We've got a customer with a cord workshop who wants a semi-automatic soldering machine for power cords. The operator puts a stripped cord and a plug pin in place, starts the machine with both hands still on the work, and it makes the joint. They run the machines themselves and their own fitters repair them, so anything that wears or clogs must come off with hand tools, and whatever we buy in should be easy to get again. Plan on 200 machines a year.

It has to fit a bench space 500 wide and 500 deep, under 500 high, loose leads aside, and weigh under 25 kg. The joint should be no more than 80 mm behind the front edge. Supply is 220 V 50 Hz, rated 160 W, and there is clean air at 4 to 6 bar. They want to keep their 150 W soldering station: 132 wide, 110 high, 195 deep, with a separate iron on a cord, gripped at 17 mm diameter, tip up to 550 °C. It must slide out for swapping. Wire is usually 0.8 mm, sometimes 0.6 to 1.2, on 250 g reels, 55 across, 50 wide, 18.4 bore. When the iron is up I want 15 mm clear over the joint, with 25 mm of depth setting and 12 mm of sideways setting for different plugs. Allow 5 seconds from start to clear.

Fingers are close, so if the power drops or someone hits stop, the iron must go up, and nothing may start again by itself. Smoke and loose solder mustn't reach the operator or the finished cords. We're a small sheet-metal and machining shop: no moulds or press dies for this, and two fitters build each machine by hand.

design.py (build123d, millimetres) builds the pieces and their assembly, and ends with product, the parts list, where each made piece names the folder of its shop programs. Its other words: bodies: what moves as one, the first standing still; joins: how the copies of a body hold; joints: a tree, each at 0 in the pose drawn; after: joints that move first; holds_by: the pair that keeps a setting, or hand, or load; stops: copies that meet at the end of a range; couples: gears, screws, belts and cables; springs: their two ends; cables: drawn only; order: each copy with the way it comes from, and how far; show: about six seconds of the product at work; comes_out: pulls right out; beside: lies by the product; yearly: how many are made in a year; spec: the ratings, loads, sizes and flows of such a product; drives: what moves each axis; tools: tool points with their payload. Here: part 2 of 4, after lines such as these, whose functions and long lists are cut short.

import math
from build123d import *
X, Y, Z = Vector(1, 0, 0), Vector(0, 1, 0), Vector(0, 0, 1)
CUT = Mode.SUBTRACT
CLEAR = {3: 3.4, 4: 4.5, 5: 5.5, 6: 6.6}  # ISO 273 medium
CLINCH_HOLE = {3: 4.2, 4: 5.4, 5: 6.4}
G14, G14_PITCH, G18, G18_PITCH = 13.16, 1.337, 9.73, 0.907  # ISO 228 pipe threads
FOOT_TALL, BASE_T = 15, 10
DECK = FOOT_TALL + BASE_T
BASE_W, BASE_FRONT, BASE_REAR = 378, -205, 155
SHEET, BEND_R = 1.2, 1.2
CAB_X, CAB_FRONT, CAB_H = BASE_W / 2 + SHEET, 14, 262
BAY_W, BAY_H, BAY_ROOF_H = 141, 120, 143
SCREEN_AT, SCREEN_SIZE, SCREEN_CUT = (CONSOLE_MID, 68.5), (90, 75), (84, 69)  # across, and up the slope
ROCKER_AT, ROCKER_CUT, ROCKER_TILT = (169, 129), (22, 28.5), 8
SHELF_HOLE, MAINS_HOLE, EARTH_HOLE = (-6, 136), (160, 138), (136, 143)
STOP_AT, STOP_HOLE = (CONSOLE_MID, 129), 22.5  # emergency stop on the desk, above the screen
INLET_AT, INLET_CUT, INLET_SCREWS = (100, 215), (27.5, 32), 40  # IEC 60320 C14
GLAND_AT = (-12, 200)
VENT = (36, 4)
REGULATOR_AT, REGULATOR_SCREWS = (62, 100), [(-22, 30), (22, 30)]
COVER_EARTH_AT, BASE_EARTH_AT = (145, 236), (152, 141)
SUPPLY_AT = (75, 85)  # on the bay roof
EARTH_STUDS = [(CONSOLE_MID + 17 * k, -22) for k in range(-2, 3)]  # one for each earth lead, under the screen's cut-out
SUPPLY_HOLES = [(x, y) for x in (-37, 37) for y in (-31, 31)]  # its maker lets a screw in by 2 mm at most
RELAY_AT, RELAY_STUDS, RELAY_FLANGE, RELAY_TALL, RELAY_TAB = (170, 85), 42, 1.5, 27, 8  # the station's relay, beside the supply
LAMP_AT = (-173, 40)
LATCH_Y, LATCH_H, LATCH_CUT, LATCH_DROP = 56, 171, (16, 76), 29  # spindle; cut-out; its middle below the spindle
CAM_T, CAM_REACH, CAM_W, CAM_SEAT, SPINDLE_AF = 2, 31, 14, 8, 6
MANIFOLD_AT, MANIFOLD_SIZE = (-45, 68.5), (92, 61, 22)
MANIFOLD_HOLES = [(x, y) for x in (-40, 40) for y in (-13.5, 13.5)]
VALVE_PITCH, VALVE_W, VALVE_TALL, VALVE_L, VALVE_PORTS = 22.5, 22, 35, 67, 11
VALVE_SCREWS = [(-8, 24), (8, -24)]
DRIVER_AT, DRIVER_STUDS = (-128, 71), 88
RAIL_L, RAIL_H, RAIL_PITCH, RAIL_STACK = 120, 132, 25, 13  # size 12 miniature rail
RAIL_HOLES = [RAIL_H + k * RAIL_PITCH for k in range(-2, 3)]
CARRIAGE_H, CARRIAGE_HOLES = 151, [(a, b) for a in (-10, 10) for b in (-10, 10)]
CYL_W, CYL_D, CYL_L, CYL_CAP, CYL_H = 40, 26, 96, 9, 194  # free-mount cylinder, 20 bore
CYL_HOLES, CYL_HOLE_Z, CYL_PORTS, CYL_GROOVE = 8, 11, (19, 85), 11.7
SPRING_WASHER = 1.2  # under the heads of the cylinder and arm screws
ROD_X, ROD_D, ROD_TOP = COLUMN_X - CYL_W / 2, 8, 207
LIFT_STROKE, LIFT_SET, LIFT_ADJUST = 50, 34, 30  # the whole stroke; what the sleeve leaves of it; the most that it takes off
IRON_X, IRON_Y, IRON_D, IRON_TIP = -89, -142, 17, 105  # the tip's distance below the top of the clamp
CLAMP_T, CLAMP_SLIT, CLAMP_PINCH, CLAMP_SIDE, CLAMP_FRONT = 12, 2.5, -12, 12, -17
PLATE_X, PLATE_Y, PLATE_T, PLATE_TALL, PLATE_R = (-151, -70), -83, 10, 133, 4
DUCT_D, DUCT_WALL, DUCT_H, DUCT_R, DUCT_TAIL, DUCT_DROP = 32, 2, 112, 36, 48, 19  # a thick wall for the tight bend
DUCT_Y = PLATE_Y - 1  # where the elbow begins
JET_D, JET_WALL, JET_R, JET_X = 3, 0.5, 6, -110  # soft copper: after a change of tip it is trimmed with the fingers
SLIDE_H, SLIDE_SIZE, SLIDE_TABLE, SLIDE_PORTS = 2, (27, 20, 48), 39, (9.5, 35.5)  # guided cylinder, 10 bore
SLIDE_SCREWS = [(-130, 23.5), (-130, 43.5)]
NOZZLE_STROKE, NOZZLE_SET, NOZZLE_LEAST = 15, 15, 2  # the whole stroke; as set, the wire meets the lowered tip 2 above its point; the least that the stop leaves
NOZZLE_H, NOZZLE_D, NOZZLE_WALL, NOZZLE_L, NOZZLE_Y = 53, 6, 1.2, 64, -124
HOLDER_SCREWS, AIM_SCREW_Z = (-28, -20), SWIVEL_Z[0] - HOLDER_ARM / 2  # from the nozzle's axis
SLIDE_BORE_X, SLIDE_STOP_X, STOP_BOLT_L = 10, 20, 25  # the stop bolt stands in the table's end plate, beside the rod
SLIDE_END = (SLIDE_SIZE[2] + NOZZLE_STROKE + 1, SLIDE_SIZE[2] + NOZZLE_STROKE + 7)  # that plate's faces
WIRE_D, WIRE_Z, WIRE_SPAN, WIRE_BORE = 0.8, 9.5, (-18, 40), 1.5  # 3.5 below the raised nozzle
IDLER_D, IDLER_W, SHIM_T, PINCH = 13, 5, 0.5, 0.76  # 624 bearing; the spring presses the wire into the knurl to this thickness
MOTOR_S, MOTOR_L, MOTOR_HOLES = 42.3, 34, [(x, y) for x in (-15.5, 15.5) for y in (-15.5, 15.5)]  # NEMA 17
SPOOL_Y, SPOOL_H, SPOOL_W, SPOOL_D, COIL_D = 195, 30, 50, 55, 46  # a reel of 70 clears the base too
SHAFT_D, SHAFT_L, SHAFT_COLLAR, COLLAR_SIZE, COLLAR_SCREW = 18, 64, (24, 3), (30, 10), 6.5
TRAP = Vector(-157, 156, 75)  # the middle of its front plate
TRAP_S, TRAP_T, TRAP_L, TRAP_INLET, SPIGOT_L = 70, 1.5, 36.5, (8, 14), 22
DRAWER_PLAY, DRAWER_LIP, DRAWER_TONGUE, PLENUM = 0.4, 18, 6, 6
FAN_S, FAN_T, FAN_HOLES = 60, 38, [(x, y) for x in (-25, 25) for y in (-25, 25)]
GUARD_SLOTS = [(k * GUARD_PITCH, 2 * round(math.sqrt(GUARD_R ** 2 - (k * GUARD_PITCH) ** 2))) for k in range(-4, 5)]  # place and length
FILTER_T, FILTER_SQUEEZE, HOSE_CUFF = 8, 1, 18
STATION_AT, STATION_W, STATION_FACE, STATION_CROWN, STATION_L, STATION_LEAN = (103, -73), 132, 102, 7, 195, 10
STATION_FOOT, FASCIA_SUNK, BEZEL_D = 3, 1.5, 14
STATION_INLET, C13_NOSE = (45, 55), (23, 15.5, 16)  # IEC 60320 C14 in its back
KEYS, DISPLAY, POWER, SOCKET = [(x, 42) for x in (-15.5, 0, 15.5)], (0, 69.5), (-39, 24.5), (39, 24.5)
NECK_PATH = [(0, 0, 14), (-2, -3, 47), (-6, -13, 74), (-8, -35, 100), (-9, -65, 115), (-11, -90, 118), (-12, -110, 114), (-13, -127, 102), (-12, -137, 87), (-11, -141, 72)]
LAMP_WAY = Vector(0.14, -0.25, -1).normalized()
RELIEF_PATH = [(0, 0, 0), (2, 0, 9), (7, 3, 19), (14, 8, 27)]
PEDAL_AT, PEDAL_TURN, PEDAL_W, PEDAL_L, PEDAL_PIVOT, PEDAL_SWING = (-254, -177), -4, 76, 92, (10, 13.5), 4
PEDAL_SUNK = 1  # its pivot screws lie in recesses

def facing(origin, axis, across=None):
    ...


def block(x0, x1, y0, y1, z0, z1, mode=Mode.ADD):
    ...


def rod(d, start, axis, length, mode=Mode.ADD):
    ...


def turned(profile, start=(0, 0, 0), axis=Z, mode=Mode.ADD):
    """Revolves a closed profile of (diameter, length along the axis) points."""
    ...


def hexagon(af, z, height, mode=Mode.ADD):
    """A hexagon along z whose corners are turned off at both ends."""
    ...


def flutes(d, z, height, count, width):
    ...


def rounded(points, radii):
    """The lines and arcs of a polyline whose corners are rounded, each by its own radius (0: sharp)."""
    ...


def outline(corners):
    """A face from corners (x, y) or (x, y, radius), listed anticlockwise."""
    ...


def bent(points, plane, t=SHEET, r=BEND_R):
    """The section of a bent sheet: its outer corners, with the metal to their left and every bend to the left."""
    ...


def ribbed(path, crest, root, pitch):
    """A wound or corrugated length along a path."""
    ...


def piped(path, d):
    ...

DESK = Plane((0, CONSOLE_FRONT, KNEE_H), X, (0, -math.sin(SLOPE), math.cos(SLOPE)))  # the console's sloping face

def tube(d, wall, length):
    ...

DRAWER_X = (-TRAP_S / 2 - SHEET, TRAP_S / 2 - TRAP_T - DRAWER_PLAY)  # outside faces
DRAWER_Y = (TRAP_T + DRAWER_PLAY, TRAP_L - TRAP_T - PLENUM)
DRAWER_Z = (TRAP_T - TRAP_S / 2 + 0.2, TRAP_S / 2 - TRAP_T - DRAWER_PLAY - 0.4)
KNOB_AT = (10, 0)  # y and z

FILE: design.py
def make_dross_drawer():
    """A pan whose slotted back carries the filter pad; two tongues of its floor guide it, and its face shuts the trap."""
    (x0, x1), (y0, y1), (z0, z1), zone = DRAWER_X, DRAWER_Y, DRAWER_Z, BEND_R + 2 * SHEET
    with BuildPart() as drawer:
        extrude(bent([(x0, TRAP_S / 2), (x0, z0), (x1, z0), (x1, z1)], Plane.XZ.offset(-y0 - zone)), y1 - y0 - 2 * zone, dir=Y)
        extrude(bent([(y0, z0 + DRAWER_LIP), (y0, z0), (y0 + 2 * zone, z0)], Plane.YZ.offset(x0 + zone)), x1 - x0 - 2 * zone, dir=X)
        inset = zone + DRAWER_TONGUE + SHEET
        extrude(bent([(y1 - 2 * zone, z0), (y1, z0), (y1, z1)], Plane.YZ.offset(x0 + inset)), x1 - x0 - 2 * inset, dir=X)
        for x in (x0 + zone, x1 - zone - DRAWER_TONGUE):
            block(x, x + DRAWER_TONGUE, y1 - zone, TRAP_L - 2 * TRAP_T, z0, z0 + SHEET)
        block(x0, x0 + SHEET, 0, TRAP_L, z0 + zone, TRAP_S / 2)
        block(x1 - SHEET, x1, y0 + SHEET + DRAWER_PLAY, y1, z0 + zone, z1)
        with BuildSketch(Plane.XZ.offset(-y1)):
            with Locations(((x0 + x1) / 2, 2)), GridLocations(0, 12, 1, 5):
                SlotOverall(x1 - x0 - 2 * inset - 6, 9)
        extrude(amount=SHEET, mode=CUT)
        rod(CLINCH_HOLE[3], (x0, *KNOB_AT), X, SHEET, CUT)
    return drawer.part


def make_trap_spigot():
    return tube(DUCT_D, DUCT_WALL, SPIGOT_L)


def make_trap_lid():
    """Its slots are the fan's finger guard."""
    with BuildPart() as lid:
        with BuildSketch():
            RectangleRounded(FAN_S + 2, FAN_S + 2, 4)
            with Locations(*FAN_HOLES):
                Circle(CLEAR[4] / 2, mode=CUT)
            for y, length in GUARD_SLOTS:
                with Locations((0, y)):
                    SlotOverall(length, VENT[1], mode=CUT)
        extrude(amount=SHEET)
    return lid.part


def make_filter_pad():
    """Carbon foam, squeezed between the drawer's ends and under the trap's top."""
    with BuildPart() as pad:
        with BuildSketch():
            with Locations((sum(DRAWER_X) / 2, (DRAWER_Z[0] + SHEET + TRAP_S / 2 - TRAP_T + FILTER_SQUEEZE) / 2)):
                RectangleRounded(DRAWER_X[1] - DRAWER_X[0] - 2 * SHEET + FILTER_SQUEEZE, TRAP_S / 2 - TRAP_T + FILTER_SQUEEZE - DRAWER_Z[0] - SHEET, 2)
        extrude(amount=FILTER_T)
    return pad.part


# ---------------------------------------------------------------- bought: iron lift and air parts

def rail_bar(length, play):
    side, waist = 6 + play, 5 + play
    half = [(side, -play), (side, 3.6), (waist, 4.6), (waist, 5.4), (side, 6.4), (side, 7.6 + play), (side - 0.4, 8 + play)]
    return Solid.extrude(Plane.YZ.offset(-length / 2) * outline(half + [(-y, z) for y, z in half[::-1]]), X * length)


def make_rail():
    with BuildPart() as rail:
        add(rail_bar(RAIL_L, 0))
        with Locations((0, 0, 8)), GridLocations(RAIL_PITCH, 0, len(RAIL_HOLES), 1):
            CounterBoreHole(3.5 / 2, 6 / 2, 4.5)
    return rail.part


def make_carriage():
    with BuildPart() as carriage:
        block(-16.2, 16.2, -13.5, 13.5, 3, RAIL_STACK)
        chamfer(carriage.edges().filter_by(Axis.X).group_by(Axis.Z)[-1], 0.3)
        add(rail_bar(50, 0.1), mode=CUT)
        for x, y in CARRIAGE_HOLES:
            rod(3, (x, y, RAIL_STACK), -Z, 3.5, CUT)
        for y in (-10, 10):  # the balls' return bores
            rod(3, (-16.2, y, 6), X, 32.4, CUT)
    return carriage.part


def make_carriage_cap():
    """Turns the balls round, and carries the wiper."""
    with BuildPart() as cap:
        block(16.2, 21.5, -13.2, 13.2, 3, RAIL_STACK - 0.4)
        block(21.5, 22.7, -12.7, 12.7, 3, RAIL_STACK - 0.9)
        add(rail_bar(50, 0.15), mode=CUT)
        for y in (-10, 10):
            rod(3, (16.2, y, 6), -X, 4)
    return cap.part


def cylinder_section():
    with BuildSketch() as section:
        Rectangle(CYL_W, CYL_D)
        chamfer(section.vertices(), 0.6)
        with GridLocations(2 * CYL_GROOVE, CYL_D, 2, 2):  # grooves for reed switches
            Rectangle(3, 3, mode=CUT)
        with GridLocations(2 * CYL_GROOVE, CYL_D - 5, 2, 2):
            Circle(2.05, mode=CUT)
        Circle(ROD_D / 2 + 0.05, mode=CUT)
    return section.sketch


def make_lift_cylinder():
    """Origin: the middle of its lower face."""
    section, (low, high) = cylinder_section(), CYL_PORTS
    with BuildPart() as body:
        extrude(section, CYL_L + CYL_CAP)
        with BuildSketch(Plane.XY.offset(CYL_L)):  # the seam under the top cap
            Rectangle(CYL_W, CYL_D)
            Rectangle(CYL_W - 1.4, CYL_D - 1.4, mode=CUT)
        extrude(amount=0.5, mode=CUT)
        turned([(0, low - 2), (13, low - 2), (13, low + 2), (20, low + 2), (20, high - 2), (13, high - 2), (13, high + 2), (0, high + 2)], mode=CUT)
        for side in (-CYL_HOLES, CYL_HOLES):
            rod(CLEAR[5], (-CYL_W / 2, side, CYL_HOLE_Z), X, CYL_W, CUT)
            rod(CLEAR[5], (side, -CYL_D / 2, CYL_HOLE_Z), Y, CYL_D, CUT)
            rod(9.3, (side, -CYL_D / 2, CYL_HOLE_Z), Y, 8, CUT)
        for z in CYL_PORTS:
            rod(5, (-CYL_W / 2, 0, z), X, 4.5, CUT)
            rod(2, (-CYL_W / 2, 0, z), X, CYL_W / 2, CUT)
    return body.part


ROD_LOW, ROD_SHOULDER = -22, CYL_L + CYL_CAP + LIFT_STROKE + 2


def make_lift_rod():
    top = CYL_PORTS[1] - 2
    low = CYL_PORTS[0] + 2 + LIFT_STROKE
    with BuildPart() as piston:
        turned([(0, ROD_LOW), (5, ROD_LOW), (6, ROD_LOW + 0.5), (6, -5), (ROD_D, -5), (ROD_D, low), (19.9, low), (19.9, top), (ROD_D, top),
                (ROD_D, ROD_SHOULDER), (6, ROD_SHOULDER), (6, ROD_TOP - 0.6), (4.8, ROD_TOP), (0, ROD_TOP)])
        for side in (-1, 1):  # spanner flats
            block(-4, 4, side * 3.4, side * 4, -5, -1, CUT)
    return piston.part


def make_reed_switch():
    with BuildPart() as switch:
        rod(4.1, (0, 0, -11), Z, 22)
        block(-1.4, 1.4, 0, 2.4, -11, 11)
    return switch.part


FLOW_LEG_Z, FLOW_LEG = 10.5, 17


def make_flow_valve_stem():
    """M5 meter-out throttle: hollow bolt, lock ring and needle with its knob."""
    with BuildPart() as stem:
        turned([(0, -3.5), (5, -3.5), (5, 0), (6, 0), (6, 18), (7.5, 18.4), (7.5, 21), (2.6, 21), (2.6, 23), (7.2, 23), (7.2, 27.4), (6.2, 28), (0, 28)])
        hexagon(8, 0, 2.5)
        hexagon(8, 15.5, 2.8)
        flutes(7.2, 23, 5, 12, 0.6)
        rod(2, (0, 0, -3.5), Z, FLOW_LEG_Z + 4.5, CUT)
        rod(2, (0, 0, FLOW_LEG_Z), X, 4, CUT)
    return stem.part


def make_flow_valve_body(tube_d):
    with BuildPart() as body:
        turned([(0, 2.5), (10.4, 2.5), (10.4, 14.7), (9, 15.5), (0, 15.5)])
        rod(9.8, (0, 0, FLOW_LEG_Z), X, FLOW_LEG)
        Hole(6 / 2)
        rod(2, (0, 0, FLOW_LEG_Z), X, FLOW_LEG, CUT)
        rod(tube_d + 0.1, (6, 0, FLOW_LEG_Z), X, FLOW_LEG, CUT)
        rod(tube_d + 2, (FLOW_LEG, 0, FLOW_LEG_Z), -X, 3, CUT)
    return body.part


def make_release_collar(tube_d):
    with BuildPart() as collar:
        turned([(tube_d + 0.1, -3), (tube_d + 2, -3), (tube_d + 2, 1), (9.8, 1), (9.8, 2.2), (tube_d + 0.1, 2.2)])
    return collar.part


def make_throttle_body():
    """In-line throttle of the air jet; it hangs in its tube."""
    with BuildPart() as body:
        rod(10.5, (0, 0, -18), Z, 36)
        block(-7, 5.5, -5, 5, -10, 10)
        fillet(body.edges().filter_by(Axis.Y), 2)
        Hole(4.1 / 2)
        for z in (-6.5, 6.5):
            rod(2.6, (-4.6, -6, z), Y, 12, CUT)
        block(-2, 2, -6, -3.5, -3, 3, CUT)
        rod(5, (5.5, 0, 0), -X, 3, CUT)
        for side in (-1, 1):
            rod(6, (0, 0, 18 * side), Z * -side, 3, CUT)
    return body.part


def make_throttle_needle():
    with BuildPart() as needle:
        turned([(0, -3), (5, -3), (5, 0), (7.5, 0), (7.5, 3.5), (2.6, 3.5), (2.6, 5), (7.2, 5), (7.2, 9.4), (6.2, 10), (0, 10)])
        flutes(7.2, 5, 5, 12, 0.6)
    return needle.part


UNION_GRIP, UNION_Z, UNION_LEG = 10, 13, 17


def make_jet_union():
    """Push-in elbow from the 4 mm tube to the copper jet."""
    with BuildPart() as union:
        rod(8, (0, 0, 0), Z, UNION_Z + 4.5)
        rod(7.8, (0, 0, UNION_Z), X, UNION_LEG)
        rod(JET_D - 0.09, (0, 0, 0), Z, UNION_GRIP, CUT)  # its collet and seal
        rod(2, (0, 0, 0), Z, UNION_Z + 1.5, CUT)
        rod(2, (0, 0, UNION_Z), X, UNION_LEG, CUT)
        rod(4.1, (5, 0, UNION_Z), X, UNION_LEG, CUT)
    return union.part


def make_nozzle_cylinder():
    """Origin: its lower left corner, on the duct plate."""
    (width, depth, tall), (low, high) = SLIDE_SIZE, SLIDE_PORTS
    with BuildPart() as body:
        block(0, width, 0, depth, 0, tall)
        block(width, width + 6, depth / 2 - 3.5, depth / 2 + 3.5, 0, tall)  # its guide rail
        block(width + 5, width + 6, depth / 2 - 4.5, depth / 2 + 4.5, 0, tall)
        turned([(0, low - 1.5), (7, low - 1.5), (7, low + 2.5), (10, low + 2.5), (10, high - 2.5), (7, high - 2.5), (7, high + 1.5), (4.1, high + 1.5), (4.1, tall), (0, tall)], (SLIDE_BORE_X, depth / 2, 0), Z, CUT)
        for z in SLIDE_PORTS:
            rod(5, (0, depth / 2, z), X, 4, CUT)
            rod(2, (0, depth / 2, z), X, SLIDE_BORE_X, CUT)
        for x, h in SLIDE_SCREWS:
            rod(CLEAR[3], (x - PLATE_X[0], 0, h - SLIDE_H), Y, depth, CUT)
    return body.part


def make_nozzle_table():
    (width, depth, tall), (low, high) = SLIDE_SIZE, SLIDE_PORTS
    top = SLIDE_END[0]
    with BuildPart() as table:
        block(width + 1, SLIDE_TABLE, 1, depth - 1, NOZZLE_STROKE + 2, top)
        block(width, width + 6.1, depth / 2 - 3.6, depth / 2 + 3.6, 0, top, CUT)
        block(width + 4.9, width + 6.1, depth / 2 - 4.6, depth / 2 + 4.6, 0, top, CUT)
        block(3, SLIDE_TABLE, 1, depth - 1, *SLIDE_END)
        rod(5, (SLIDE_STOP_X, depth / 2, top), Z, SLIDE_END[1] - top, CUT)
        turned([(0, low + 2.5 + NOZZLE_STROKE), (9.9, low + 2.5 + NOZZLE_STROKE), (9.9, high - 2.5), (4, high - 2.5), (4, top), (0, top)], (SLIDE_BORE_X, depth / 2, 0))
        for z in HOLDER_SCREWS:
            rod(3, (SLIDE_TABLE, depth / 2, NOZZLE_H + z - SLIDE_H), -X, 5, CUT)
    return table.part


MANIFOLD_PORTS = (-21, 0, 21)  # exhaust, supply, exhaust


def make_manifold():
    """Origin: the middle of its seat; it hangs under the shelf."""
    length, depth, tall = MANIFOLD_SIZE
    with BuildPart() as manifold:
        block(-length / 2, length / 2, -depth / 2, depth / 2, -tall, 0)
        for side in (-1, 1):
            block(-length / 2, length / 2, side * depth / 2, side * (depth / 2 - 1.5), 6 - tall, 8 - tall, CUT)
        with Locations(*MANIFOLD_HOLES):
            Hole(CLEAR[4] / 2)
        for y in MANIFOLD_PORTS:
            rod(6, (-length / 2, y, -tall / 2), X, length, CUT)
            for side in (-1, 1):
                rod(G18, (side * length / 2, y, -tall / 2), X * -side, 7, CUT)
        for k in (-VALVE_PITCH, 0, VALVE_PITCH):
            for y in MANIFOLD_PORTS:
                rod(5, (k, y, -tall), Z, tall / 2, CUT)
            for x, y in VALVE_SCREWS:
                rod(3, (k + x, y, -tall), Z, 6, CUT)
    return manifold.part


def make_valve_body():
    with BuildPart() as body:
        block(-VALVE_W / 2, VALVE_W / 2, -VALVE_L / 2, VALVE_L / 2, -VALVE_TALL, 0)
        fillet(body.edges().filter_by(Axis.Y), 1)
        for y in (-VALVE_PORTS, VALVE_PORTS):
            rod(G14, (0, y, -VALVE_TALL), Z, 9, CUT)
        with Locations(*VALVE_SCREWS):
            Hole(CLEAR[3] / 2)
        for side in (-1, 1):
            rod(12, (0, side * VALVE_L / 2, -VALVE_TALL / 2), Y * -side, 4, CUT)
    return body.part


VALVE_CAP_SCREWS = [(-7.5, -4.5), (6.5, 4.5 - VALVE_TALL)]


def make_valve_cap():
    with BuildPart() as cap:
        block(0.3 - VALVE_W / 2, VALVE_W / 2 - 0.3, -VALVE_L / 2 - 5, -VALVE_L / 2, 0.5 - VALVE_TALL, -0.5)
        fillet(cap.edges().filter_by(Axis.Y), 1)
        for x, z in VALVE_CAP_SCREWS:
            rod(5.2, (x, -VALVE_L / 2 - 5, z), Y, 2, CUT)
            rod(2.5, (x, -VALVE_L / 2 - 5, z), Y, 5, CUT)
        rod(12, (0, -VALVE_L / 2, -VALVE_TALL / 2), Y, 4)
    return cap.part


def make_sunk_head():
    """The head of a screw that comes fitted in a bought unit."""
    with BuildPart() as head:
        turned([(0, -3), (2.5, -3), (2.5, 0), (4.8, 0), (4.8, 1), (3.2, 1.8), (0, 1.8)])
        block(-1.4, 1.4, -0.35, 0.35, 0.8, 1.8, CUT)
        block(-0.35, 0.35, -1.4, 1.4, 0.8, 1.8, CUT)
    return head.part


def make_valve_coil():
    with BuildPart() as coil:
        block(0.3 - VALVE_W / 2, VALVE_W / 2 - 0.3, VALVE_L / 2, VALVE_L / 2 + 14, 0.5 - VALVE_TALL, -0.5)  # pilot
        block(0.3 - VALVE_W / 2, VALVE_W / 2 - 0.3, VALVE_L / 2 + 14, VALVE_L / 2 + 43, 1 - VALVE_TALL, -5)
        rod(15, (0, VALVE_L / 2 + 43, -19.5), Y, 4)
        rod(12, (0, VALVE_L / 2, -VALVE_TALL / 2), -Y, 4)
        block(-4, 4, VALVE_L / 2 + 24, VALVE_L / 2 + 34, -VALVE_TALL - 4, 1 - VALVE_TALL)  # two-pole socket
        rod(3.2, (0, VALVE_L / 2 + 29, -VALVE_TALL - 4), Z, 4, CUT)
    return coil.part


FITTING_TALL = 11


def make_fitting(thread, af, tube_d):
    """Straight push-in fitting."""
    with BuildPart() as fitting:
        turned([(0, -6), (thread - 1.4, -6), (thread, -5.3), (thread, 0), (tube_d + 5, 0), (tube_d + 5, 8), (tube_d + 2, 8), (tube_d + 2, 9.5), (tube_d + 5.5, 9.5), (tube_d + 5.5, FITTING_TALL), (0, FITTING_TALL)])
        hexagon(af, 0, 6.5)
        Hole(tube_d / 2 - 0.7)
        rod(tube_d + 0.1, (0, 0, FITTING_TALL), -Z, 12, CUT)
    return fitting.part


ELBOW_Z, ELBOW_LEG = 14, 22


def make_supply_elbow():
    with BuildPart() as elbow:
        turned([(0, -6), (G18 - 1.4, -6), (G18, -5.3), (G18, 0), (13, 0), (13, ELBOW_Z + 6), (10, ELBOW_Z + 7.5), (0, ELBOW_Z + 7.5)])
        hexagon(14, 0, 5)
        turned([(0, 0), (12.6, 0), (12.6, ELBOW_LEG - 3), (10, ELBOW_LEG - 3), (10, ELBOW_LEG - 1.5), (13.5, ELBOW_LEG - 1.5), (13.5, ELBOW_LEG), (0, ELBOW_LEG)], (0, 0, ELBOW_Z), X)
        rod(6, (0, 0, -6), Z, ELBOW_Z + 9.5, CUT)
        rod(6, (0, 0, ELBOW_Z), X, ELBOW_LEG, CUT)
        rod(8.1, (7, 0, ELBOW_Z), X, ELBOW_LEG, CUT)
    return elbow.part


def make_port_plug(thread):
    with BuildPart() as plug:
        turned([(0, -6), (thread - 1.4, -6), (thread, -5.3), (thread, 0), (thread + 3, 0), (thread + 3, 2.5), (0, 2.5)])
        with BuildSketch(Plane.XY.offset(2.5)):
            RegularPolygon(2.5, 6, major_radius=False)
        extrude(amount=-4, mode=CUT)
    return plug.part


def make_silencer():
    with BuildPart() as silencer:
        turned([(0, -6), (G18 - 1.4, -6), (G18, -5.3), (G18, 0), (10, 0), (10, 4.5), (6, 5.5), (0, 5.5)])
        hexagon(12, 0, 3.5)
        rod(5, (0, 0, -6), Z, 9, CUT)
    return silencer.part


REGULATOR_OUT = 23  # from the rear cover to its axis


def make_regulator_head():
    """Filter-regulator on its bracket."""
    with BuildPart() as head:
        block(-20, 20, REGULATOR_OUT - 20, REGULATOR_OUT + 20, -14, 14)
        chamfer(head.edges().filter_by(Axis.Z), 4)
        block(-28, 28, 0, 2, 14, 37)
        block(-20, 20, 0, REGULATOR_OUT + 16, 14, 16)
        turned([(0, 16), (28, 16), (28, 28), (30, 28), (28, 52), (0, 52)], (0, REGULATOR_OUT, 0))
        for side in (-1, 1):
            rod(G14, (side * 20, REGULATOR_OUT, 0), X * -side, 9, CUT)
        rod(6, (-20, REGULATOR_OUT, 0), X, 40, CUT)
        rod(G18, (0, REGULATOR_OUT + 20, 0), -Y, 7, CUT)
        rod(32, (0, REGULATOR_OUT, -14), Z, 5, CUT)
        for x, z in REGULATOR_SCREWS:
            rod(CLEAR[4], (x, 0, z), Y, 2, CUT)
    return head.part


def make_regulator_bowl():
    with BuildPart() as bowl:
        turned([(29, -9), (32, -9), (32, -14), (34, -14), (32, -58), (22, -68), (9, -70), (9, -82), (0, -82), (0, -67), (20, -65), (28, -57)], (0, REGULATOR_OUT, 0))
    return bowl.part


def make_regulator_gauge():
    with BuildPart() as gauge:
        turned([(0, -7), (G18, -7), (G18, 0), (12, 0), (12, 4), (38, 4), (40, 6), (40, 20), (36, 20), (36, 18.5), (0, 18.5)], (0, REGULATOR_OUT + 20, 0), Y)
        block(-0.6, 0.6, REGULATOR_OUT + 38.5, REGULATOR_OUT + 39.2, -3, 15)
    return gauge.part


# ---------------------------------------------------------------- bought: the iron, from the top of its clamp

HANDLE_TOP = 108.5


def make_iron_handle():
    with BuildPart() as handle:
        turned([(8, -24), (14, -24), (14, -CLAMP_T - 0.2), (IRON_D - 0.02, -CLAMP_T - 0.2), (IRON_D - 0.02, 0), (14, 0), (14, 94.5), (8, 94.5)])
    return handle.part


def make_iron_grip():
    with BuildPart() as grip:
        turned([(14, 0), (21, 0), (21, 3.2), (19.5, 4), (17.6, 4), (17, 36.4), (16, 37), (14, 37)])
    return grip.part


def make_iron_cap():
    with BuildPart() as cap:
        turned([(8, 94.5), (14, 94.5), (13, HANDLE_TOP), (8, HANDLE_TOP)])
    return cap.part


def relief_path():
    return Edge.make_spline([Vector(p) for p in RELIEF_PATH], [Z, Vector(0.7, 0.5, 0.5)])


def make_strain_relief():
    with BuildPart() as relief:
        add(ribbed(relief_path(), 12, 9.6, 2.8))
        add(piped(relief_path(), 5.2), mode=CUT)
    return relief.part


def make_iron_ring_nut():
    with BuildPart() as nut:
        turned([(14, -CLAMP_T - 0.2), (24, -CLAMP_T - 0.2), (24, -14), (22, -14.3), (22, -16), (19.6, -16), (19.6, -26.5), (18, -28), (11, -28), (11, -25), (14, -25)])
        flutes(19.6, -28, 10, 18, 1.2)
    return nut.part


def make_iron_barrel():
    """The vented neck and the sleeve that holds the tip."""
    with BuildPart() as barrel:
        turned([(9.6, -28), (14, -28), (14, -34), (11.3, -34), (11.3, -86.5), (9.5, -88), (6.6, -88), (6.6, -86), (9.6, -86)])
        for z, length, turn in ((-31, 4, 0), (-53.5, 7, 30), (-63.5, 7, 30)):
            with Locations((0, 0, z)), PolarLocations(6, 6, turn):
                Box(4, 2, length, mode=CUT)
    return barrel.part


def make_iron_sleeve_nut():
    with BuildPart() as nut:
        turned([(11.3, -34), (18.5, -34), (19.6, -35), (19.6, -41.5), (17.5, -43), (11.3, -43)])
        flutes(19.6, -43, 9, 18, 1.2)
    return nut.part


def make_iron_heater():
    """Induction coil round the tip's shank, with the thermocouple on its stem."""
    with BuildPart() as heater:
        turned([(0, -26), (5, -26), (5, -28), (9.6, -28), (9.6, -29), (5, -29), (5, -68), (9, -68), (9, -84), (5.5, -84), (5.5, -71), (0, -71)])
    return heater.part


def make_iron_tip():
    with BuildPart() as tip:
        turned([(0, -71), (5.5, -71), (5.5, -84), (8.5, -84), (8.5, -86), (6.6, -86), (6.6, -89), (1.4, 0.6 - IRON_TIP), (0.6, -IRON_TIP), (0, -IRON_TIP)])
    return tip.part


# ---------------------------------------------------------------- bought: the station

FACE = Plane((0, 0, STATION_FOOT), X, (0, -math.cos(math.radians(STATION_LEAN)), math.sin(math.radians(STATION_LEAN))))  # its leaning front
BEZEL_SCREWS = [(x, y) for x in (-60.5, 60.5) for y in (5.5, STATION_FACE - 5.5)]


def station_outline(inset, radius):
    x, low, high, crown = STATION_W / 2 - inset, inset * 0.85, STATION_FACE - inset, 40 - inset / 3
    sides = rounded([(-crown, high), (-x, high), (-x, low), (x, low), (x, high), (crown, high)], [radius] * 4)
    return Face(Wire(sides + [Edge.make_three_point_arc((crown, high), (0, high + STATION_CROWN), (-crown, high))]))


def make_station_bezel():
    with BuildPart() as bezel:
        extrude(FACE * station_outline(0, 5), BEZEL_D, dir=-FACE.z_dir)
        chamfer(bezel.faces().sort_by(Axis((0, 0, 0), FACE.z_dir))[-1].edges(), 1.5)
        extrude(FACE * station_outline(9, 3), BEZEL_D, dir=-FACE.z_dir, mode=CUT)
        with BuildSketch(FACE):
            with Locations(*BEZEL_SCREWS):
                Circle(2.7)
        extrude(amount=-2.5, mode=CUT)
        for x, y in BEZEL_SCREWS:
            rod(2.5, FACE.from_local_coords((x, y, 0)), -FACE.z_dir, 5.5, CUT)
    return bezel.part


def make_station_fascia():
    with BuildPart() as fascia:
        extrude(FACE.offset(-FASCIA_SUNK) * station_outline(9, 3), 2, dir=-FACE.z_dir)
        with BuildSketch(FACE.offset(-FASCIA_SUNK)):
            with Locations(DISPLAY):
                Rectangle(22, 11)
            with Locations(*KEYS):
                SlotOverall(13, 8)
            with Locations(POWER):
                Rectangle(19, 13)
            with Locations(SOCKET):
                Circle(8)
            with Locations((37.5, 53)):  # calibration
                Circle(2)
        extrude(amount=-2, mode=CUT)
    return fascia.part


def c13_outline(tight=0):
    x, y = C13_NOSE[0] / 2 + tight, C13_NOSE[1] / 2
    return outline([(-x, -y), (x, -y), (x, y - 5), (x - 5, y), (5 - x, y), (-x, y - 5)])


def make_station_case():
    """A ribbed shell on four feet."""
    lean = math.radians(STATION_LEAN)
    upright = Plane.XZ.shift_origin((0, 0, STATION_FOOT))
    with BuildPart() as case:
        extrude(upright * station_outline(2, 4), STATION_L, dir=Y)
        extrude(upright * station_outline(4.5, 2), STATION_L - 2.5, dir=Y, mode=CUT)
        split(bisect_by=FACE.offset(-BEZEL_D), keep=Keep.BOTTOM)
        with Locations((0, STATION_L / 2 + BEZEL_D / math.cos(lean), STATION_FOOT + STATION_FACE - 2)):
            with Locations(*[(side * x, 10, 0) for side in (-1, 1) for x in range(43, 59, 3)]):
                Box(1.4, STATION_L - 70, 1.6, mode=CUT)
        for x in (-53, 53):
            for y in (28, STATION_L - 18):
                rod(12, (x, y, 0), Z, STATION_FOOT + 2)
        (x, z), (width, tall, depth) = STATION_INLET, C13_NOSE
        block(x - width / 2 - 2, x + width / 2 + 2, STATION_L - depth - 2, STATION_L, z - tall / 2 - 2, z + tall / 2 + 2)
        extrude(Plane((x, STATION_L, z), X, -Y) * c13_outline(), depth, mode=CUT)
    return case.part


C13_REACH = 42

def make_station_plug():
    """IEC 60320 C13, angled, its cord leaving upward."""
    with BuildPart() as plug:
        block(-13.5, 13.5, -11, 28, -20, 0)
        fillet(plug.edges().filter_by(Axis.Z), 4)
        extrude(c13_outline(0.02), C13_NOSE[2])
        turned([(0, 0), (12, 0), (9, C13_REACH - 28), (0, C13_REACH - 28)], (0, 28, -10), Y)
    return plug.part


def make_station_display():
    with BuildPart() as display:
        block(-11, 11, -5.5, 5.5, -4.5, 0)
    return display.part


def make_station_key():
    with BuildPart() as key:
        with BuildSketch(Plane.XY.offset(-4.5)):
            SlotOverall(13, 8)
        extrude(amount=5.1)  # its rim
        with BuildSketch():
            SlotOverall(10.4, 5.4)
        extrude(amount=2.2)
        fillet(key.edges().group_by(Axis.Z)[-1], 1)
    return key.part


def make_station_switch():
    with BuildPart() as switch:
        block(-9.5, 9.5, -6.5, 6.5, -4.5, 0)
        block(-10.5, 10.5, -7.5, 7.5, 0, 2)
        block(-8, 8, -5.3, 5.3, 1, 2, CUT)
        extrude(Plane.XZ * outline([(-7.5, 1), (7.5, 1), (7, 2.2), (0, 2.6), (-7, 5)]), 4.8, both=True)
    return switch.part


def make_station_socket():
    with BuildPart() as socket:
        turned([(0, -4.5), (16, -4.5), (16, 0), (19, 0), (19, 2), (16, 2), (16, 8), (0, 8)])
    return socket.part


PLUG_L = 42


def make_iron_plug():
    with BuildPart() as plug:
        turned([(16, 3), (18.5, 3), (18.5, 11), (15, 12), (15, 19), (12, 21), (12, 25), (5.2, 25), (5.2, 8), (16, 8)])
        flutes(18.5, 3, 9, 24, 0.7)
    return plug.part


def make_iron_plug_boot():
    with BuildPart() as boot:
        turned([(5.2, 25), (9.5, 25), (9.5, 32), (8, 32), (8, 33), (9, 33), (8.6, 36), (7.4, 36), (7.4, 37), (8.2, 37), (7.4, PLUG_L), (5.2, PLUG_L)])
    return boot.part


def make_station_control_board():
    """Behind the fascia."""
    with BuildPart() as board:
        block(-54, 54, 12, 88, -7.6, -6)
        block(-20, 20, 20, 34, -11, -7.6)
        block(25, 45, 55, 75, -14, -7.6)
    return board.part


def make_station_inverter():
    """Half bridge on its heat sink, output choke and reservoir capacitors."""
    floor = STATION_FOOT + 4.5 * 0.85
    with BuildPart() as inverter:
        block(-52, 52, 45, 108, floor + 5, floor + 6.6)
        for x in (-46, 46):
            for y in (51, 102):
                rod(6, (x, y, floor), Z, 5)
        block(-50, -46, 58, 96, floor + 6.6, floor + 52)
        for y in range(58, 96, 6):
            block(-46, -32, y, y + 2, floor + 6.6, floor + 52)
        turned([(14, 0), (30, 0), (30, 16), (14, 16)], (-6, 66, floor + 6.6))
        for y in (62, 86):
            rod(20, (30, y, floor + 6.6), Z, 34)
    return inverter.part


def make_station_transformer():
    floor = STATION_FOOT + 4.5 * 0.85
    with BuildPart() as transformer:
        block(-26, 26, 116, 182, floor + 12, floor + 58)
        fillet(transformer.edges().filter_by(Axis.Z), 10)
        block(-42, 42, 131, 167, floor, floor + 70)
    return transformer.part


# ---------------------------------------------------------------- bought: console, lamp, pedal

def snap_wedges(half, width):
    """Wedges at both ends of a unit's body that spring out behind the sheet."""
    for side in (-1, 1):
        wedge = outline([(side * (half - 0.3), -SHEET), (side * (half + 0.5), -SHEET), (side * (half - 0.3), -SHEET - 5)])
        extrude(Plane.XZ * wedge, width / 2, both=True)


def make_screen_case():
    with BuildPart() as case:
        with BuildSketch():
            RectangleRounded(*SCREEN_SIZE, 3)
        extrude(amount=5)
        chamfer(case.edges().group_by(Axis.Z)[-1], 1.2)
        with BuildSketch(Plane.XY.offset(5)):
            with Locations((0, 0.5)):
                RectangleRounded(69, 51.5, 1.5)
            with Locations((25.5, 29.7)), GridLocations(8.2, 0, 3, 1):  # status lamps
                SlotOverall(3.4, 1.6)
        extrude(amount=-0.6, mode=CUT)
        block(-29, 29, -22, 22, 3, 5, CUT)
        x, y = SCREEN_CUT[0] / 2 - 0.2, SCREEN_CUT[1] / 2 - 0.2
        block(-x, x, -y, y, -24, 0)
        for side in (-1, 1):  # plug-in terminals of the PLC
            block(-32, 32, side * 21, side * 30, -30, -24)
        snap_wedges(SCREEN_CUT[0] / 2, 30)
    return case.part


def make_screen_glass():
    with BuildPart() as glass:
        block(-29, 29, -22, 22, 3, 4)
    return glass.part


def make_rocker_housing():
    half_w, half_l = (s / 2 for s in ROCKER_CUT)
    with BuildPart() as housing:
        with BuildSketch():
            RectangleRounded(31, 25, 1)
        extrude(amount=2.2)
        chamfer(housing.edges().group_by(Axis.Z)[-1], 0.5)
        block(0.15 - half_l, half_l - 0.15, 0.15 - half_w, half_w - 0.15, -17, 0)
        snap_wedges(half_l, 9)
        block(-13.1, 13.1, -10.15, 10.15, -5.6, 3, CUT)
        rod(1.3, (0, -10.6, 1.1), Y, 21.2, CUT)
        with Locations(*[(x, y, -21.5) for x in (0, 10) for y in (-5.5, 5.5)]):
            Box(0.8, 6.3, 9)
    return housing.part


def make_rocker():
    """Drawn switched on."""
    with BuildPart() as rocker:
        with BuildSketch(facing((0, 0, 1.1), -Y, X.rotate(Axis.Y, ROCKER_TILT))):
            Circle(12.9)
            Polygon((-13, -2), (13, -2), (13, 4.2), (0, 2.4), (-13, 4.2), align=None, mode=Mode.INTERSECT)
        extrude(amount=10, both=True)
        rod(1.2, (0, -10.55, 1.1), Y, 21.1)
    return rocker.part


def make_stop_body():
    with BuildPart() as body:
        turned([(0, -13), (22, -13), (22, 0), (29.5, 0), (29.5, 10), (27.5, 11), (18.3, 11), (18.3, 5), (0, 5)])
    return body.part


def make_stop_head():
    with BuildPart() as head:
        turned([(0, 10), (18, 10), (18, 20), (30, 20), (30, 39), (0, 39)])
        fillet(head.edges().group_by(Axis.Z)[-1], 9)
    return head.part


def make_stop_nut():
    with BuildPart() as nut:
        turned([(22, 0), (29, 0), (29, 6), (22, 6)])
        flutes(29, 0, 6, 12, 2.4)
    return nut.part


def make_stop_contacts():
    with BuildPart() as contacts:
        block(-14.7, 14.7, -14.7, 14.7, -19, -13)
        for side in (-1, 1):
            block(side * 0.15, side * 9.85, -19, 19, -47, -19)
        with Locations((0, 0, -39)), GridLocations(10, 38, 2, 2):
            Box(4.5, 12, 4.5, mode=CUT)
        turned([(22, -13), (26, -13), (26, -9), (22, -9)])  # its bayonet collar
    return contacts.part


def make_mains_inlet():
    with BuildPart() as inlet:
        extrude(outline([(-15.5, -18, 2), (15.5, -18, 2), (27, 0, 5), (15.5, 18, 2), (-15.5, 18, 2), (-27, 0, 5)]), 3, dir=Z)
        with BuildSketch():
            RectangleRounded(INLET_CUT[0] - 0.4, INLET_CUT[1] - 0.4, 2.3)
        extrude(amount=-24)
        extrude(Plane.XY.offset(3) * outline([(-12.3, -3.3), (12.3, -3.3), (12.3, 8.3), (7.3, 13.3), (-7.3, 13.3), (-12.3, 8.3)]), 16.5, dir=-Z, mode=CUT)
        for x, y in ((-7, 3), (7, 3), (0, 7)):
            block(x - 1, x + 1, y - 2, y + 2, -14, 1.5)
            block(x - 0.4, x + 0.4, y - 2.4, y + 2.4, -32, -24)
        with BuildSketch(Plane.XY.offset(3)):  # fuse drawer
            with Locations((0, -10.2)):
                Rectangle(24, 8)
                Rectangle(23, 7, mode=CUT)
        extrude(amount=-1.5, mode=CUT)
        with GridLocations(INLET_SCREWS, 0, 2, 1):
            Hole(CLEAR[3] / 2)
    return inlet.part


def make_power_supply():
    with BuildPart() as supply:
        block(-49.5, 32.5, -48.5, 48.5, 0, 30)
        block(-49.5, 49.5, -48.5, 48.5, 0, 1.5)
        block(32.5, 47.5, -38.75, 10.25, 0, 17)
        for k in range(6):
            block(32.5, 47.5, -38.75 + 9.5 * k, -37.25 + 9.5 * k, 0, 25)
        for k in range(5):
            rod(6.6, (41, -33.25 + 9.5 * k, 17), Z, 2.5)
        with Locations((-8.5, 0, 30)), GridLocations(8, 8, 8, 8):
            Cylinder(2.5, 2, mode=CUT)
        for x, y in SUPPLY_HOLES:
            rod(7, (x, y, 0), Z, 5)
            rod(3, (x, y, 0), Z, 4, CUT)
    return supply.part


def make_station_relay():
    """Feeds the station only while the board's relay holds. Contact tabs on the left, coil tabs on the right."""
    with BuildPart() as relay:
        block(-14, 14, -25.5, 25.5, 0, RELAY_FLANGE)
        block(-14, 14, -16.5, 16.5, 0, RELAY_TALL)
        with Locations((0, 0, RELAY_TALL + RELAY_TAB / 2)), GridLocations(16, 18, 2, 2):
            Box(0.8, 6.3, RELAY_TAB)
        with GridLocations(0, RELAY_STUDS, 1, 2):
            Hole(CLEAR[3] / 2)
    return relay.part


def make_stepper_driver():
    with BuildPart() as driver:
        block(-28, 28, -48, 48, 0, 2.5)
        block(-28, 18, -38, 38, 2.5, 33)
        with Locations((-5, 0, 33)), GridLocations(6, 0, 7, 1):
            Box(3, 76, 12, mode=CUT)
        block(18, 28, -32, 32, 2.5, 18)  # plug-in terminals
        with Locations((23, 0, 18)), GridLocations(0, 5.08, 1, 12):
            Box(4, 3.6, 12, mode=CUT)
        with GridLocations(0, DRIVER_STUDS, 1, 2):
            Hole(CLEAR[3] / 2)
    return driver.part


def neck_path():
    return Edge.make_spline([Vector(p) for p in NECK_PATH], [Z, LAMP_WAY])


def make_gooseneck():
    with BuildPart() as neck:
        add(ribbed(neck_path(), 8.6, 7.4, 2.5))
        add(piped(neck_path(), 4.4), mode=CUT)
    return neck.part


def make_lamp_root():
    with BuildPart() as root:
        turned([(4.4, -10), (8, -10), (8, 0), (10, 0), (10, NECK_PATH[0][2] - 0.5), (9, NECK_PATH[0][2]), (4.4, NECK_PATH[0][2])])
    return root.part


def make_lamp_head():
    """From the end of the gooseneck toward the light."""
    with BuildPart() as head:
        with BuildSketch(Plane.XZ):
            with BuildLine():
                Polyline((14.8, 61), (12.8, 61), (12.8, 40), (8, 26), (2.2, 20), (2.2, 0), (5, 0), (5, 17))
                Spline((5, 17), (10, 24), (14.3, 35), (16.4, 48), (15.9, 56), (14.8, 61))
            make_face()
        revolve(axis=Axis.Z)
    return head.part


def make_lamp_bezel():
    with BuildPart() as bezel:
        turned([(21, 61), (28.4, 61), (28.4, 61.5), (29.4, 61.5), (25.4, 74), (24.2, 74), (21, 70)])
    return bezel.part


def make_lamp_lens():
    with BuildPart() as lens:
        turned([(0, 56), (8, 56), (21, 66), (21, 69.5), (8, 69.5), (8, 67), (0, 67)])
    return lens.part


def make_pedal_base():
    """Origin: the middle of its near edge, on the floor."""
    half = PEDAL_W / 2
    with BuildPart() as base:
        block(-half, half, 0, PEDAL_L, 0, 5)
        chamfer(base.edges().filter_by(Axis.Z), 3.5)
        block(3 - half, half - 3, 4, PEDAL_L - 12, 5, 16)
        rod(4, (PEDAL_SUNK - half, *PEDAL_PIVOT), X, PEDAL_W - 2 * PEDAL_SUNK)
        for side in (-1, 1):
            rod(2.5, (side * (half - PEDAL_SUNK), *PEDAL_PIVOT), X * -side, 3, CUT)
        rod(5.2, (0, PEDAL_L - 12, 9), -Y, 10, CUT)  # the lead's entry
    return base.part


def treadle_side(rise, low=0, ends=0):
    """The treadle from the side; its tread is an arc."""
    y0, y1 = ends, PEDAL_L - 3 - ends
    top = Edge.make_three_point_arc((y1, 33 + rise), (PEDAL_L / 2, 33 + rise), (y0, 21 + rise))
    return Plane.YZ * Face(Wire([top, *rounded([(y0, 21 + rise), (y0, 6.2 - low), (y1, 12.5 - low), (y1, 33 + rise)], [0, 0])]))


def make_pedal_treadle():
    half = PEDAL_W / 2
    with BuildPart() as ribs:
        with BuildSketch():
            for y, length in ((24, 38), (72, 24)):
                with Locations((0, y)), GridLocations(4.7, 0, 14, 1):
                    SlotOverall(length, 1.8, rotation=90)
        extrude(amount=40)
        extrude(treadle_side(0.7), half, both=True, mode=Mode.INTERSECT)
    with BuildPart() as treadle:
        extrude(treadle_side(0), half, both=True)
        chamfer(treadle.edges().filter_by(Axis.Z), 3.5)
        chamfer(treadle.faces().filter_by(GeomType.CYLINDER)[0].edges(), 1.2)
        add(ribs.part)
        extrude(treadle_side(-2.4, 5, 2.8), half - 2.7, both=True, mode=CUT)
        rod(4.1, (-half, *PEDAL_PIVOT), X, PEDAL_W, CUT)
        for side in (-1, 1):
            rod(7, (side * half, *PEDAL_PIVOT), X * -side, PEDAL_SUNK + 0.2, CUT)
        rod(9, (0, PEDAL_L, 11.5), -Y, 8, CUT)
    return treadle.part


def make_latch_case():
    """Flush door latch; origin on its spindle, with y up."""
    half_w, half_l = (s / 2 for s in LATCH_CUT)
    with BuildPart() as case:
        with Locations((0, -LATCH_DROP)):
            with Locations((0, 0, 1.25)):
                Box(2 * half_w + 5, 2 * half_l + 6, 2.5)
            chamfer(case.edges().group_by(Axis.Z)[-1], 0.8)
        block(0.15 - half_w, half_w - 0.15, 0.15 - half_l - LATCH_DROP, half_l - 0.15 - LATCH_DROP, -CAM_SEAT + 0.2, 0)
        snap_wedges(half_w, 12)
        Hole(9.1 / 2)
        block(-5.5, 5.5, -56, -41, 0, 3, CUT)
    return case.part


def make_latch_button():
    with BuildPart() as button:
        block(-5.5, 5.5, -56, -41, 0, 3.5)
        chamfer(button.edges().group_by(Axis.Z)[-1], 1)
    return button.part


def make_latch_handle():
    with BuildPart() as handle:
        block(-6, 6, -39, 7, 2.6, 5)
        chamfer(handle.edges().group_by(Axis.Z)[-1], 0.8)
        rod(9, (0, 0, -CAM_SEAT), Z, CAM_SEAT + 3)
        block(-SPINDLE_AF / 2, SPINDLE_AF / 2, -SPINDLE_AF / 2, SPINDLE_AF / 2, 0.2 - CAM_SEAT - CAM_T, -CAM_SEAT)
        rod(4, (0, 0, -CAM_SEAT - CAM_T), Z, 9, CUT)
    return handle.part


def make_latch_cam():
    """Cranked to lie behind the door's frame."""
    near = -SHEET - 0.4
    with BuildPart() as cam:
        side = outline([(-7, -CAM_SEAT), (-7, -CAM_SEAT - CAM_T), (13, -CAM_SEAT - CAM_T), (19, near - CAM_T), (CAM_REACH, near - CAM_T), (CAM_REACH, near), (18, near), (12, -CAM_SEAT)])
        extrude(Plane.XZ * side, CAM_W / 2, both=True)
        block(-SPINDLE_AF / 2 - 0.05, SPINDLE_AF / 2 + 0.05, -SPINDLE_AF / 2 - 0.05, SPINDLE_AF / 2 + 0.05, -20, 0, CUT)
    return cam.part


# ---------------------------------------------------------------- bought: feeder and extractor

def motor_slice(top, tall):
    with BuildPart() as piece:
        block(-MOTOR_S / 2, MOTOR_S / 2, -MOTOR_S / 2, MOTOR_S / 2, top - tall, top)
        chamfer(piece.edges().filter_by(Axis.Z), 4.5)
    return piece.part


def make_motor_case():
    """End caps with their bearings, and the wound stator between them."""
    with BuildPart() as case:
        add(motor_slice(0, MOTOR_L))
        rod(22, (0, 0, 0), Z, 2)
        turned([(0, 2), (5.1, 2), (5.1, -8), (22.4, -8), (22.4, 9 - MOTOR_L), (5.1, 9 - MOTOR_L), (5.1, 2 - MOTOR_L), (0, 2 - MOTOR_L)], mode=CUT)
        for x, y in MOTOR_HOLES:
            rod(3, (x, y, 0), -Z, 4.5, CUT)
        block(-8, 8, MOTOR_S / 2, MOTOR_S / 2 + 6, 1 - MOTOR_L, 9 - MOTOR_L)  # keyed four-pole socket
        block(-6.5, 6.5, MOTOR_S / 2 + 1, MOTOR_S / 2 + 6, 2.5 - MOTOR_L, 7.5 - MOTOR_L, CUT)
    return case.part


def make_motor_rotor():
    with BuildPart() as rotor:
        turned([(0, 2.5 - MOTOR_L), (5, 2.5 - MOTOR_L), (5, 9.3 - MOTOR_L), (22, 9.3 - MOTOR_L), (22, -8.3), (5, -8.3), (5, 23.7), (4.4, 24), (0, 24)])
        block(-3, 3, 2, 3, 9, 24, CUT)
    return rotor.part


def make_idler_outer():
    """The 624's outer ring, with its shields set in."""
    with BuildPart() as ring:
        turned([(7, 0.3), (11, 0.3), (11, 0), (IDLER_D, 0), (IDLER_D, IDLER_W), (11, IDLER_W), (11, IDLER_W - 0.3), (7, IDLER_W - 0.3)])
    return ring.part


def make_solder_wire():
    with BuildPart() as wire:
        rod(WIRE_D, (0, 0, 0), Z, WIRE_SPAN[1] - WIRE_SPAN[0])
    return wire.part


def make_spool():
    with BuildPart() as spool:
        turned([(SHAFT_D + 0.4, 0), (SPOOL_D, 0), (SPOOL_D, 2.5), (24, 2.5), (24, SPOOL_W - 2.5), (SPOOL_D, SPOOL_W - 2.5), (SPOOL_D, SPOOL_W), (SHAFT_D + 0.4, SPOOL_W)])
    return spool.part


def make_solder_coil():
    with BuildPart() as coil:
        turned([(24, 2.5), (COIL_D, 2.5), (COIL_D, SPOOL_W - 2.5), (24, SPOOL_W - 2.5)])
    return coil.part


def make_hose():
    """Origin: the end of the duct."""
    end = Vector(TRAP.X + TRAP_INLET[0] - IRON_X, TRAP.Y - SPIGOT_L - DUCT_Y - DUCT_TAIL, TRAP.Z + TRAP_INLET[1] - DUCT_H)
    path = Edge.make_spline([Vector(), end], [Y, Y])
    with BuildPart() as hose:
        add(ribbed(path, DUCT_D + 5, DUCT_D + 1.5, 5))
        add(piped(path, DUCT_D - 0.5), mode=CUT)
        for start, way in ((Vector(), -Y), (end, Y)):
            turned([(DUCT_D - 0.06, 0), (DUCT_D + 4, 0), (DUCT_D + 4, HOSE_CUFF), (DUCT_D - 0.06, HOSE_CUFF)], start, way)
    return hose.part


def make_hose_clip():
    with BuildPart() as clip:
        rod(DUCT_D + 5.4, (0, 0, -4.5), Z, 9)
        block(DUCT_D / 2 + 2, DUCT_D / 2 + 10, -8, 8, -5, 5)
        rod(7, (DUCT_D / 2 + 6, 8, 0), Y, 6)
        Hole((DUCT_D + 3.94) / 2)
    return clip.part


FAN_VANES = 13


def make_fan_frame():
    """Air leaves toward -z."""
    with BuildPart() as frame:
        with BuildSketch(Plane.XY, Plane.XY.offset(FAN_T - 4)):
            RectangleRounded(FAN_S, FAN_S, 4.2)
        extrude(amount=4)
        rod(FAN_S - 0.4, (0, 0, 0), Z, FAN_T)
        Hole(57 / 2)
        rod(31, (0, 0, 0), Z, FAN_VANES)
        with Locations((0, 0, FAN_VANES / 2)), PolarLocations(22, 8):  # guide vanes
            Box(15, 1.2, FAN_VANES)
        rod(3, (0, 0, FAN_VANES), Z, 12)  # spindle
        for x, y in FAN_HOLES:
            rod(8, (x, y, 0), Z, FAN_T)
            rod(4.3, (x, y, 0), Z, FAN_T, CUT)
    return frame.part


def make_fan_rotor():
    with BuildPart() as rotor:
        turned([(3.1, 0.4), (31, 0.4), (31, 22), (29, 23), (0, 23), (0, 12.1), (3.1, 12.1)], (0, 0, FAN_VANES))
        with Locations((0, 0, FAN_VANES + 11.5)), PolarLocations(20, 7):
            Box(13, 23, 1, rotation=(55, 0, 0))
    return rotor.part


# ---------------------------------------------------------------- standard parts

def screw(m, length, head, socket=0):
    """A shank under a head given as (diameter, height) points; a hexagon socket, or else a cross recess."""
    top = head[-1][1]
    with BuildPart() as part:
        turned([(0, -length), (0.78 * m, -length), (m, 0.11 * m - length), (m, 0), *head, (0, top)])
        with BuildSketch(Plane.XY.offset(top)):
            if socket:
                RegularPolygon(socket / 2, 6, major_radius=False)
            else:
                Rectangle(m, 0.22 * m)
                Rectangle(0.22 * m, m)
        extrude(amount=-0.55 * top, mode=CUT)
    return part.part


def make_cap_screw(m, length):
    d, socket = {3: (5.5, 2.5), 4: (7, 3), 5: (8.5, 4), 6: (10, 5)}[m]
    return screw(m, length, [(d, 0), (d, 0.9 * m), (0.9 * d, m)], socket)


def make_pan_screw(m, length):
    d, tall = {3: (5.6, 2.4), 4: (8, 3.1), 5: (9.5, 3.7)}[m]
    return screw(m, length, [(d, 0), (d, 0.45 * tall), (0.85 * d, 0.8 * tall), (0.6 * d, tall)])


def make_button_screw(length):
    return screw(4, length, [(7.6, 0), (7.6, 0.35), (6.4, 1.3), (3.8, 2.2)], 2.5)


def make_set_screw(m, length):
    with BuildPart() as part:
        turned([(0, -length), (0.78 * m, -length), (m, 0.11 * m - length), (m, 0), (0, 0)])
        with BuildSketch():
            RegularPolygon(m / 4, 6, major_radius=False)
        extrude(amount=-0.4 * min(length, 6), mode=CUT)
    return part.part


SET_SCREW_BRASS_D = 4  # thread, major diameter
SET_SCREW_BRASS_L = 6  # length with the tip
SET_SCREW_BRASS_PITCH = 0.7  # thread pitch, coarse
SET_SCREW_BRASS_KEY = 2  # hexagon socket, across flats
SET_SCREW_BRASS_SOCKET = 2.5  # socket depth
SET_SCREW_BRASS_TIP = 1.9  # tip diameter
SET_SCREW_BRASS_OUT = 0.9  # how far the tip stands out
SET_SCREW_BRASS_IN = 1  # how deep the tip sits in the screw


def make_set_screw_brass_screw():
    up = (Align.CENTER, Align.CENTER, Align.MIN)
    with BuildPart() as screw:
        with Locations((0, 0, SET_SCREW_BRASS_OUT)):
            Cylinder(SET_SCREW_BRASS_D / 2, SET_SCREW_BRASS_L - SET_SCREW_BRASS_OUT, align=up)
        chamfer(screw.edges().filter_by(GeomType.CIRCLE), 0.6 * SET_SCREW_BRASS_PITCH)
        with Locations((0, 0, SET_SCREW_BRASS_OUT)):
            Cylinder(SET_SCREW_BRASS_TIP / 2, SET_SCREW_BRASS_IN, align=up, mode=Mode.SUBTRACT)
        with BuildSketch(Plane.XY.offset(SET_SCREW_BRASS_L)):
            RegularPolygon(SET_SCREW_BRASS_KEY / 2, 6, major_radius=False)
        extrude(amount=-SET_SCREW_BRASS_SOCKET, mode=Mode.SUBTRACT)
    return screw.part


def make_set_screw_brass_tip():
    with BuildPart() as tip:
        Cylinder(SET_SCREW_BRASS_TIP / 2, SET_SCREW_BRASS_OUT + SET_SCREW_BRASS_IN, align=(Align.CENTER, Align.CENTER, Align.MIN))
        chamfer(tip.edges().sort_by(Axis.Z)[0], 0.08 * SET_SCREW_BRASS_TIP)
    return tip.part


def make_hex_bolt(m, af, tall, length):
    with BuildPart() as bolt:
        turned([(0, -length), (0.78 * m, -length), (m, 0.11 * m - length), (m, 0), (0, 0)])
        hexagon(af, 0, tall)
    return bolt.part


def make_thumb_screw(m, length):
    with BuildPart() as part:
        turned([(0, -length), (0.78 * m, -length), (m, 0.11 * m - length), (m, 0), (2 * m, 0), (2 * m, 5), (4 * m, 5), (4 * m, 7.5), (0, 7.5)])
        flutes(4 * m, 5, 2.5, 24, 0.6)
    return part.part


def make_shoulder_screw():
    with BuildPart() as part:
        turned([(0, -8), (3.2, -8), (4, -7.6), (4, -2), (3, -2), (3, 0), (5, 0), (5, 6), (9, 6), (9, 9.6), (8.2, 10), (0, 10)])
        with BuildSketch(Plane.XY.offset(10)):
            RegularPolygon(1.25, 6, major_radius=False)
        extrude(amount=-2, mode=CUT)
    return part.part


def make_nut(m, af, tall):
    with BuildPart() as nut:
        hexagon(af, 0, tall)
        Hole(m / 2)
    return nut.part


def make_weld_nut(m, side, tall):
    """Square, DIN 928, with its projections melted down."""
    with BuildPart() as nut:
        block(-side / 2, side / 2, -side / 2, side / 2, 0, tall)
        chamfer(nut.edges().filter_by(Axis.Z), 0.08 * side)
        Hole(m / 2)
    return nut.part


def make_ring(bore, d, tall):
    return tube(d, (d - bore) / 2, tall)


def make_spring_washer():
    """M5, drawn flat."""
    with BuildPart() as washer:
        add(make_ring(5.1, 9.2, SPRING_WASHER))
        block(0, 5, -0.25, 0.25, 0, SPRING_WASHER, CUT)
    return washer.part


def make_toothed_washer():
    with BuildPart() as washer:
        add(make_ring(4.3, 8, 0.5))
        flutes(8, 0, 0.5, 8, 1.6)
    return washer.part


def make_clinch_nut(m):
    d, tall = {3: (6.3, 1.5), 4: (7.9, 2), 5: (8.7, 2)}[m]
    with BuildPart() as nut:
        turned([(m, -0.9), (CLINCH_HOLE[m], -0.9), (CLINCH_HOLE[m], 0), (d, 0), (d, tall), (m, tall)])
    return nut.part


def make_pin(d, length):
    with BuildPart() as pin:
        turned([(0, 0), (0.8 * d, 0), (d, 0.1 * d), (d, length - 0.1 * d), (0.8 * d, length), (0, length)])
    return pin.part


def make_stud(m, length):
    with BuildPart() as stud:
        turned([(0, 0), (m, 0), (m, length - 0.12 * m), (0.78 * m, length), (0, length)])
    return stud.part


def make_pillar(m, af, length, stud=0):
    with BuildPart() as pillar:
        hexagon(af, 0, length)
        rod(m, (0, 0, length), -Z, 2.5 * m, CUT)
        rod(m, (0, 0, 0), -Z if stud else Z, stud or 2.5 * m, Mode.ADD if stud else CUT)
    return pillar.part


def make_rubber_foot():
    with BuildPart() as foot:
        turned([(5.3, 0), (30, 0), (25.5, 1.5 - FOOT_TALL), (23, -FOOT_TALL), (11, -FOOT_TALL), (11, -4.2), (12.6, -4.2), (12.6, -3.2), (5.3, -3.2)])
    return foot.part


GROMMET_GROOVE = 1.5  # for the sheet with its coat


def make_grommet(hole, bore, d, flange):
    with BuildPart() as grommet:
        for z in (0, -GROMMET_GROOVE - flange):
            rod(d, (0, 0, z), Z, flange)
        fillet(grommet.edges(), 0.4 * flange)
        rod(hole, (0, 0, 0), -Z, GROMMET_GROOVE)
        Hole(bore / 2)
        fillet(grommet.edges().filter_by(GeomType.CIRCLE).filter_by(lambda e: abs(e.radius - bore / 2) < 0.01), 0.2 * flange)
    return grommet.part


def make_gland(cable_d):
    with BuildPart() as gland:
        turned([(0, -8), (12, -8), (12, 5.5), (16.7, 5.5), (16.7, 16), (12, 22), (0, 22)])
        hexagon(15, 0, 3.5)
        Hole(cable_d / 2 + 0.1)
    return gland.part


def make_ring_terminal():
    with BuildPart() as terminal:
        rod(8.5, (0, 0, 0), Z, 0.8)
        block(0, 7.6, -1.7, 1.7, 0, 0.8)
        Hole(4.3 / 2)
        turned([(2.4, 0), (4, 0), (4, 10), (2.4, 10)], (7, 0, 2), X)
    return terminal.part


# ---------------------------------------------------------------- places

def at(x, y, h, axis=Z, across=None):
    """A place whose height counts from the deck; a piece's z runs along axis, its x across."""
    return facing((x, y, h + DECK), axis, across).location


def on(place, x=0, y=0, z=0, axis=Z, across=None):
    return place * facing((x, y, z), axis, across).location


ORIGIN = at(0, 0, 0)
REAR = BASE_REAR + SHEET
SCREEN, ROCKER = on(ORIGIN * DESK.location, *SCREEN_AT), on(ORIGIN * DESK.location, *ROCKER_AT, across=-Y)
STOP, LATCH = on(ORIGIN * DESK.location, *STOP_AT), at(-CAB_X, LATCH_Y, LATCH_H, -X, -Y)
INLET, REGULATOR = at(INLET_AT[0], REAR, INLET_AT[1], Y, -X), at(REGULATOR_AT[0], REAR, REGULATOR_AT[1])
SUPPLY, RELAY = at(*SUPPLY_AT, BAY_ROOF_H + SHEET), at(*RELAY_AT, BAY_ROOF_H + SHEET)
EARTHS = [*(at(x, y, BAY_ROOF_H, Z, Y) for x, y in EARTH_STUDS), at(COVER_EARTH_AT[0], REAR, COVER_EARTH_AT[1], -Y, -X)]
EARTH_SEATS = [*(on(place, z=SHEET) for place in EARTHS), at(*BASE_EARTH_AT, 0, Z, -X)]  # five on the cabinet, rear cover, base: all masked
LUGS = [on(place, z=0.5) for place in EARTH_SEATS]
GLANDS = [at(GLAND_AT[0], REAR, GLAND_AT[1], Y), at(*MAINS_HOLE, BAY_ROOF_H + SHEET)]
LAMP = at(*LAMP_AT, CAB_H)
LAMP_HEAD = on(LAMP, *NECK_PATH[-1], LAMP_WAY)
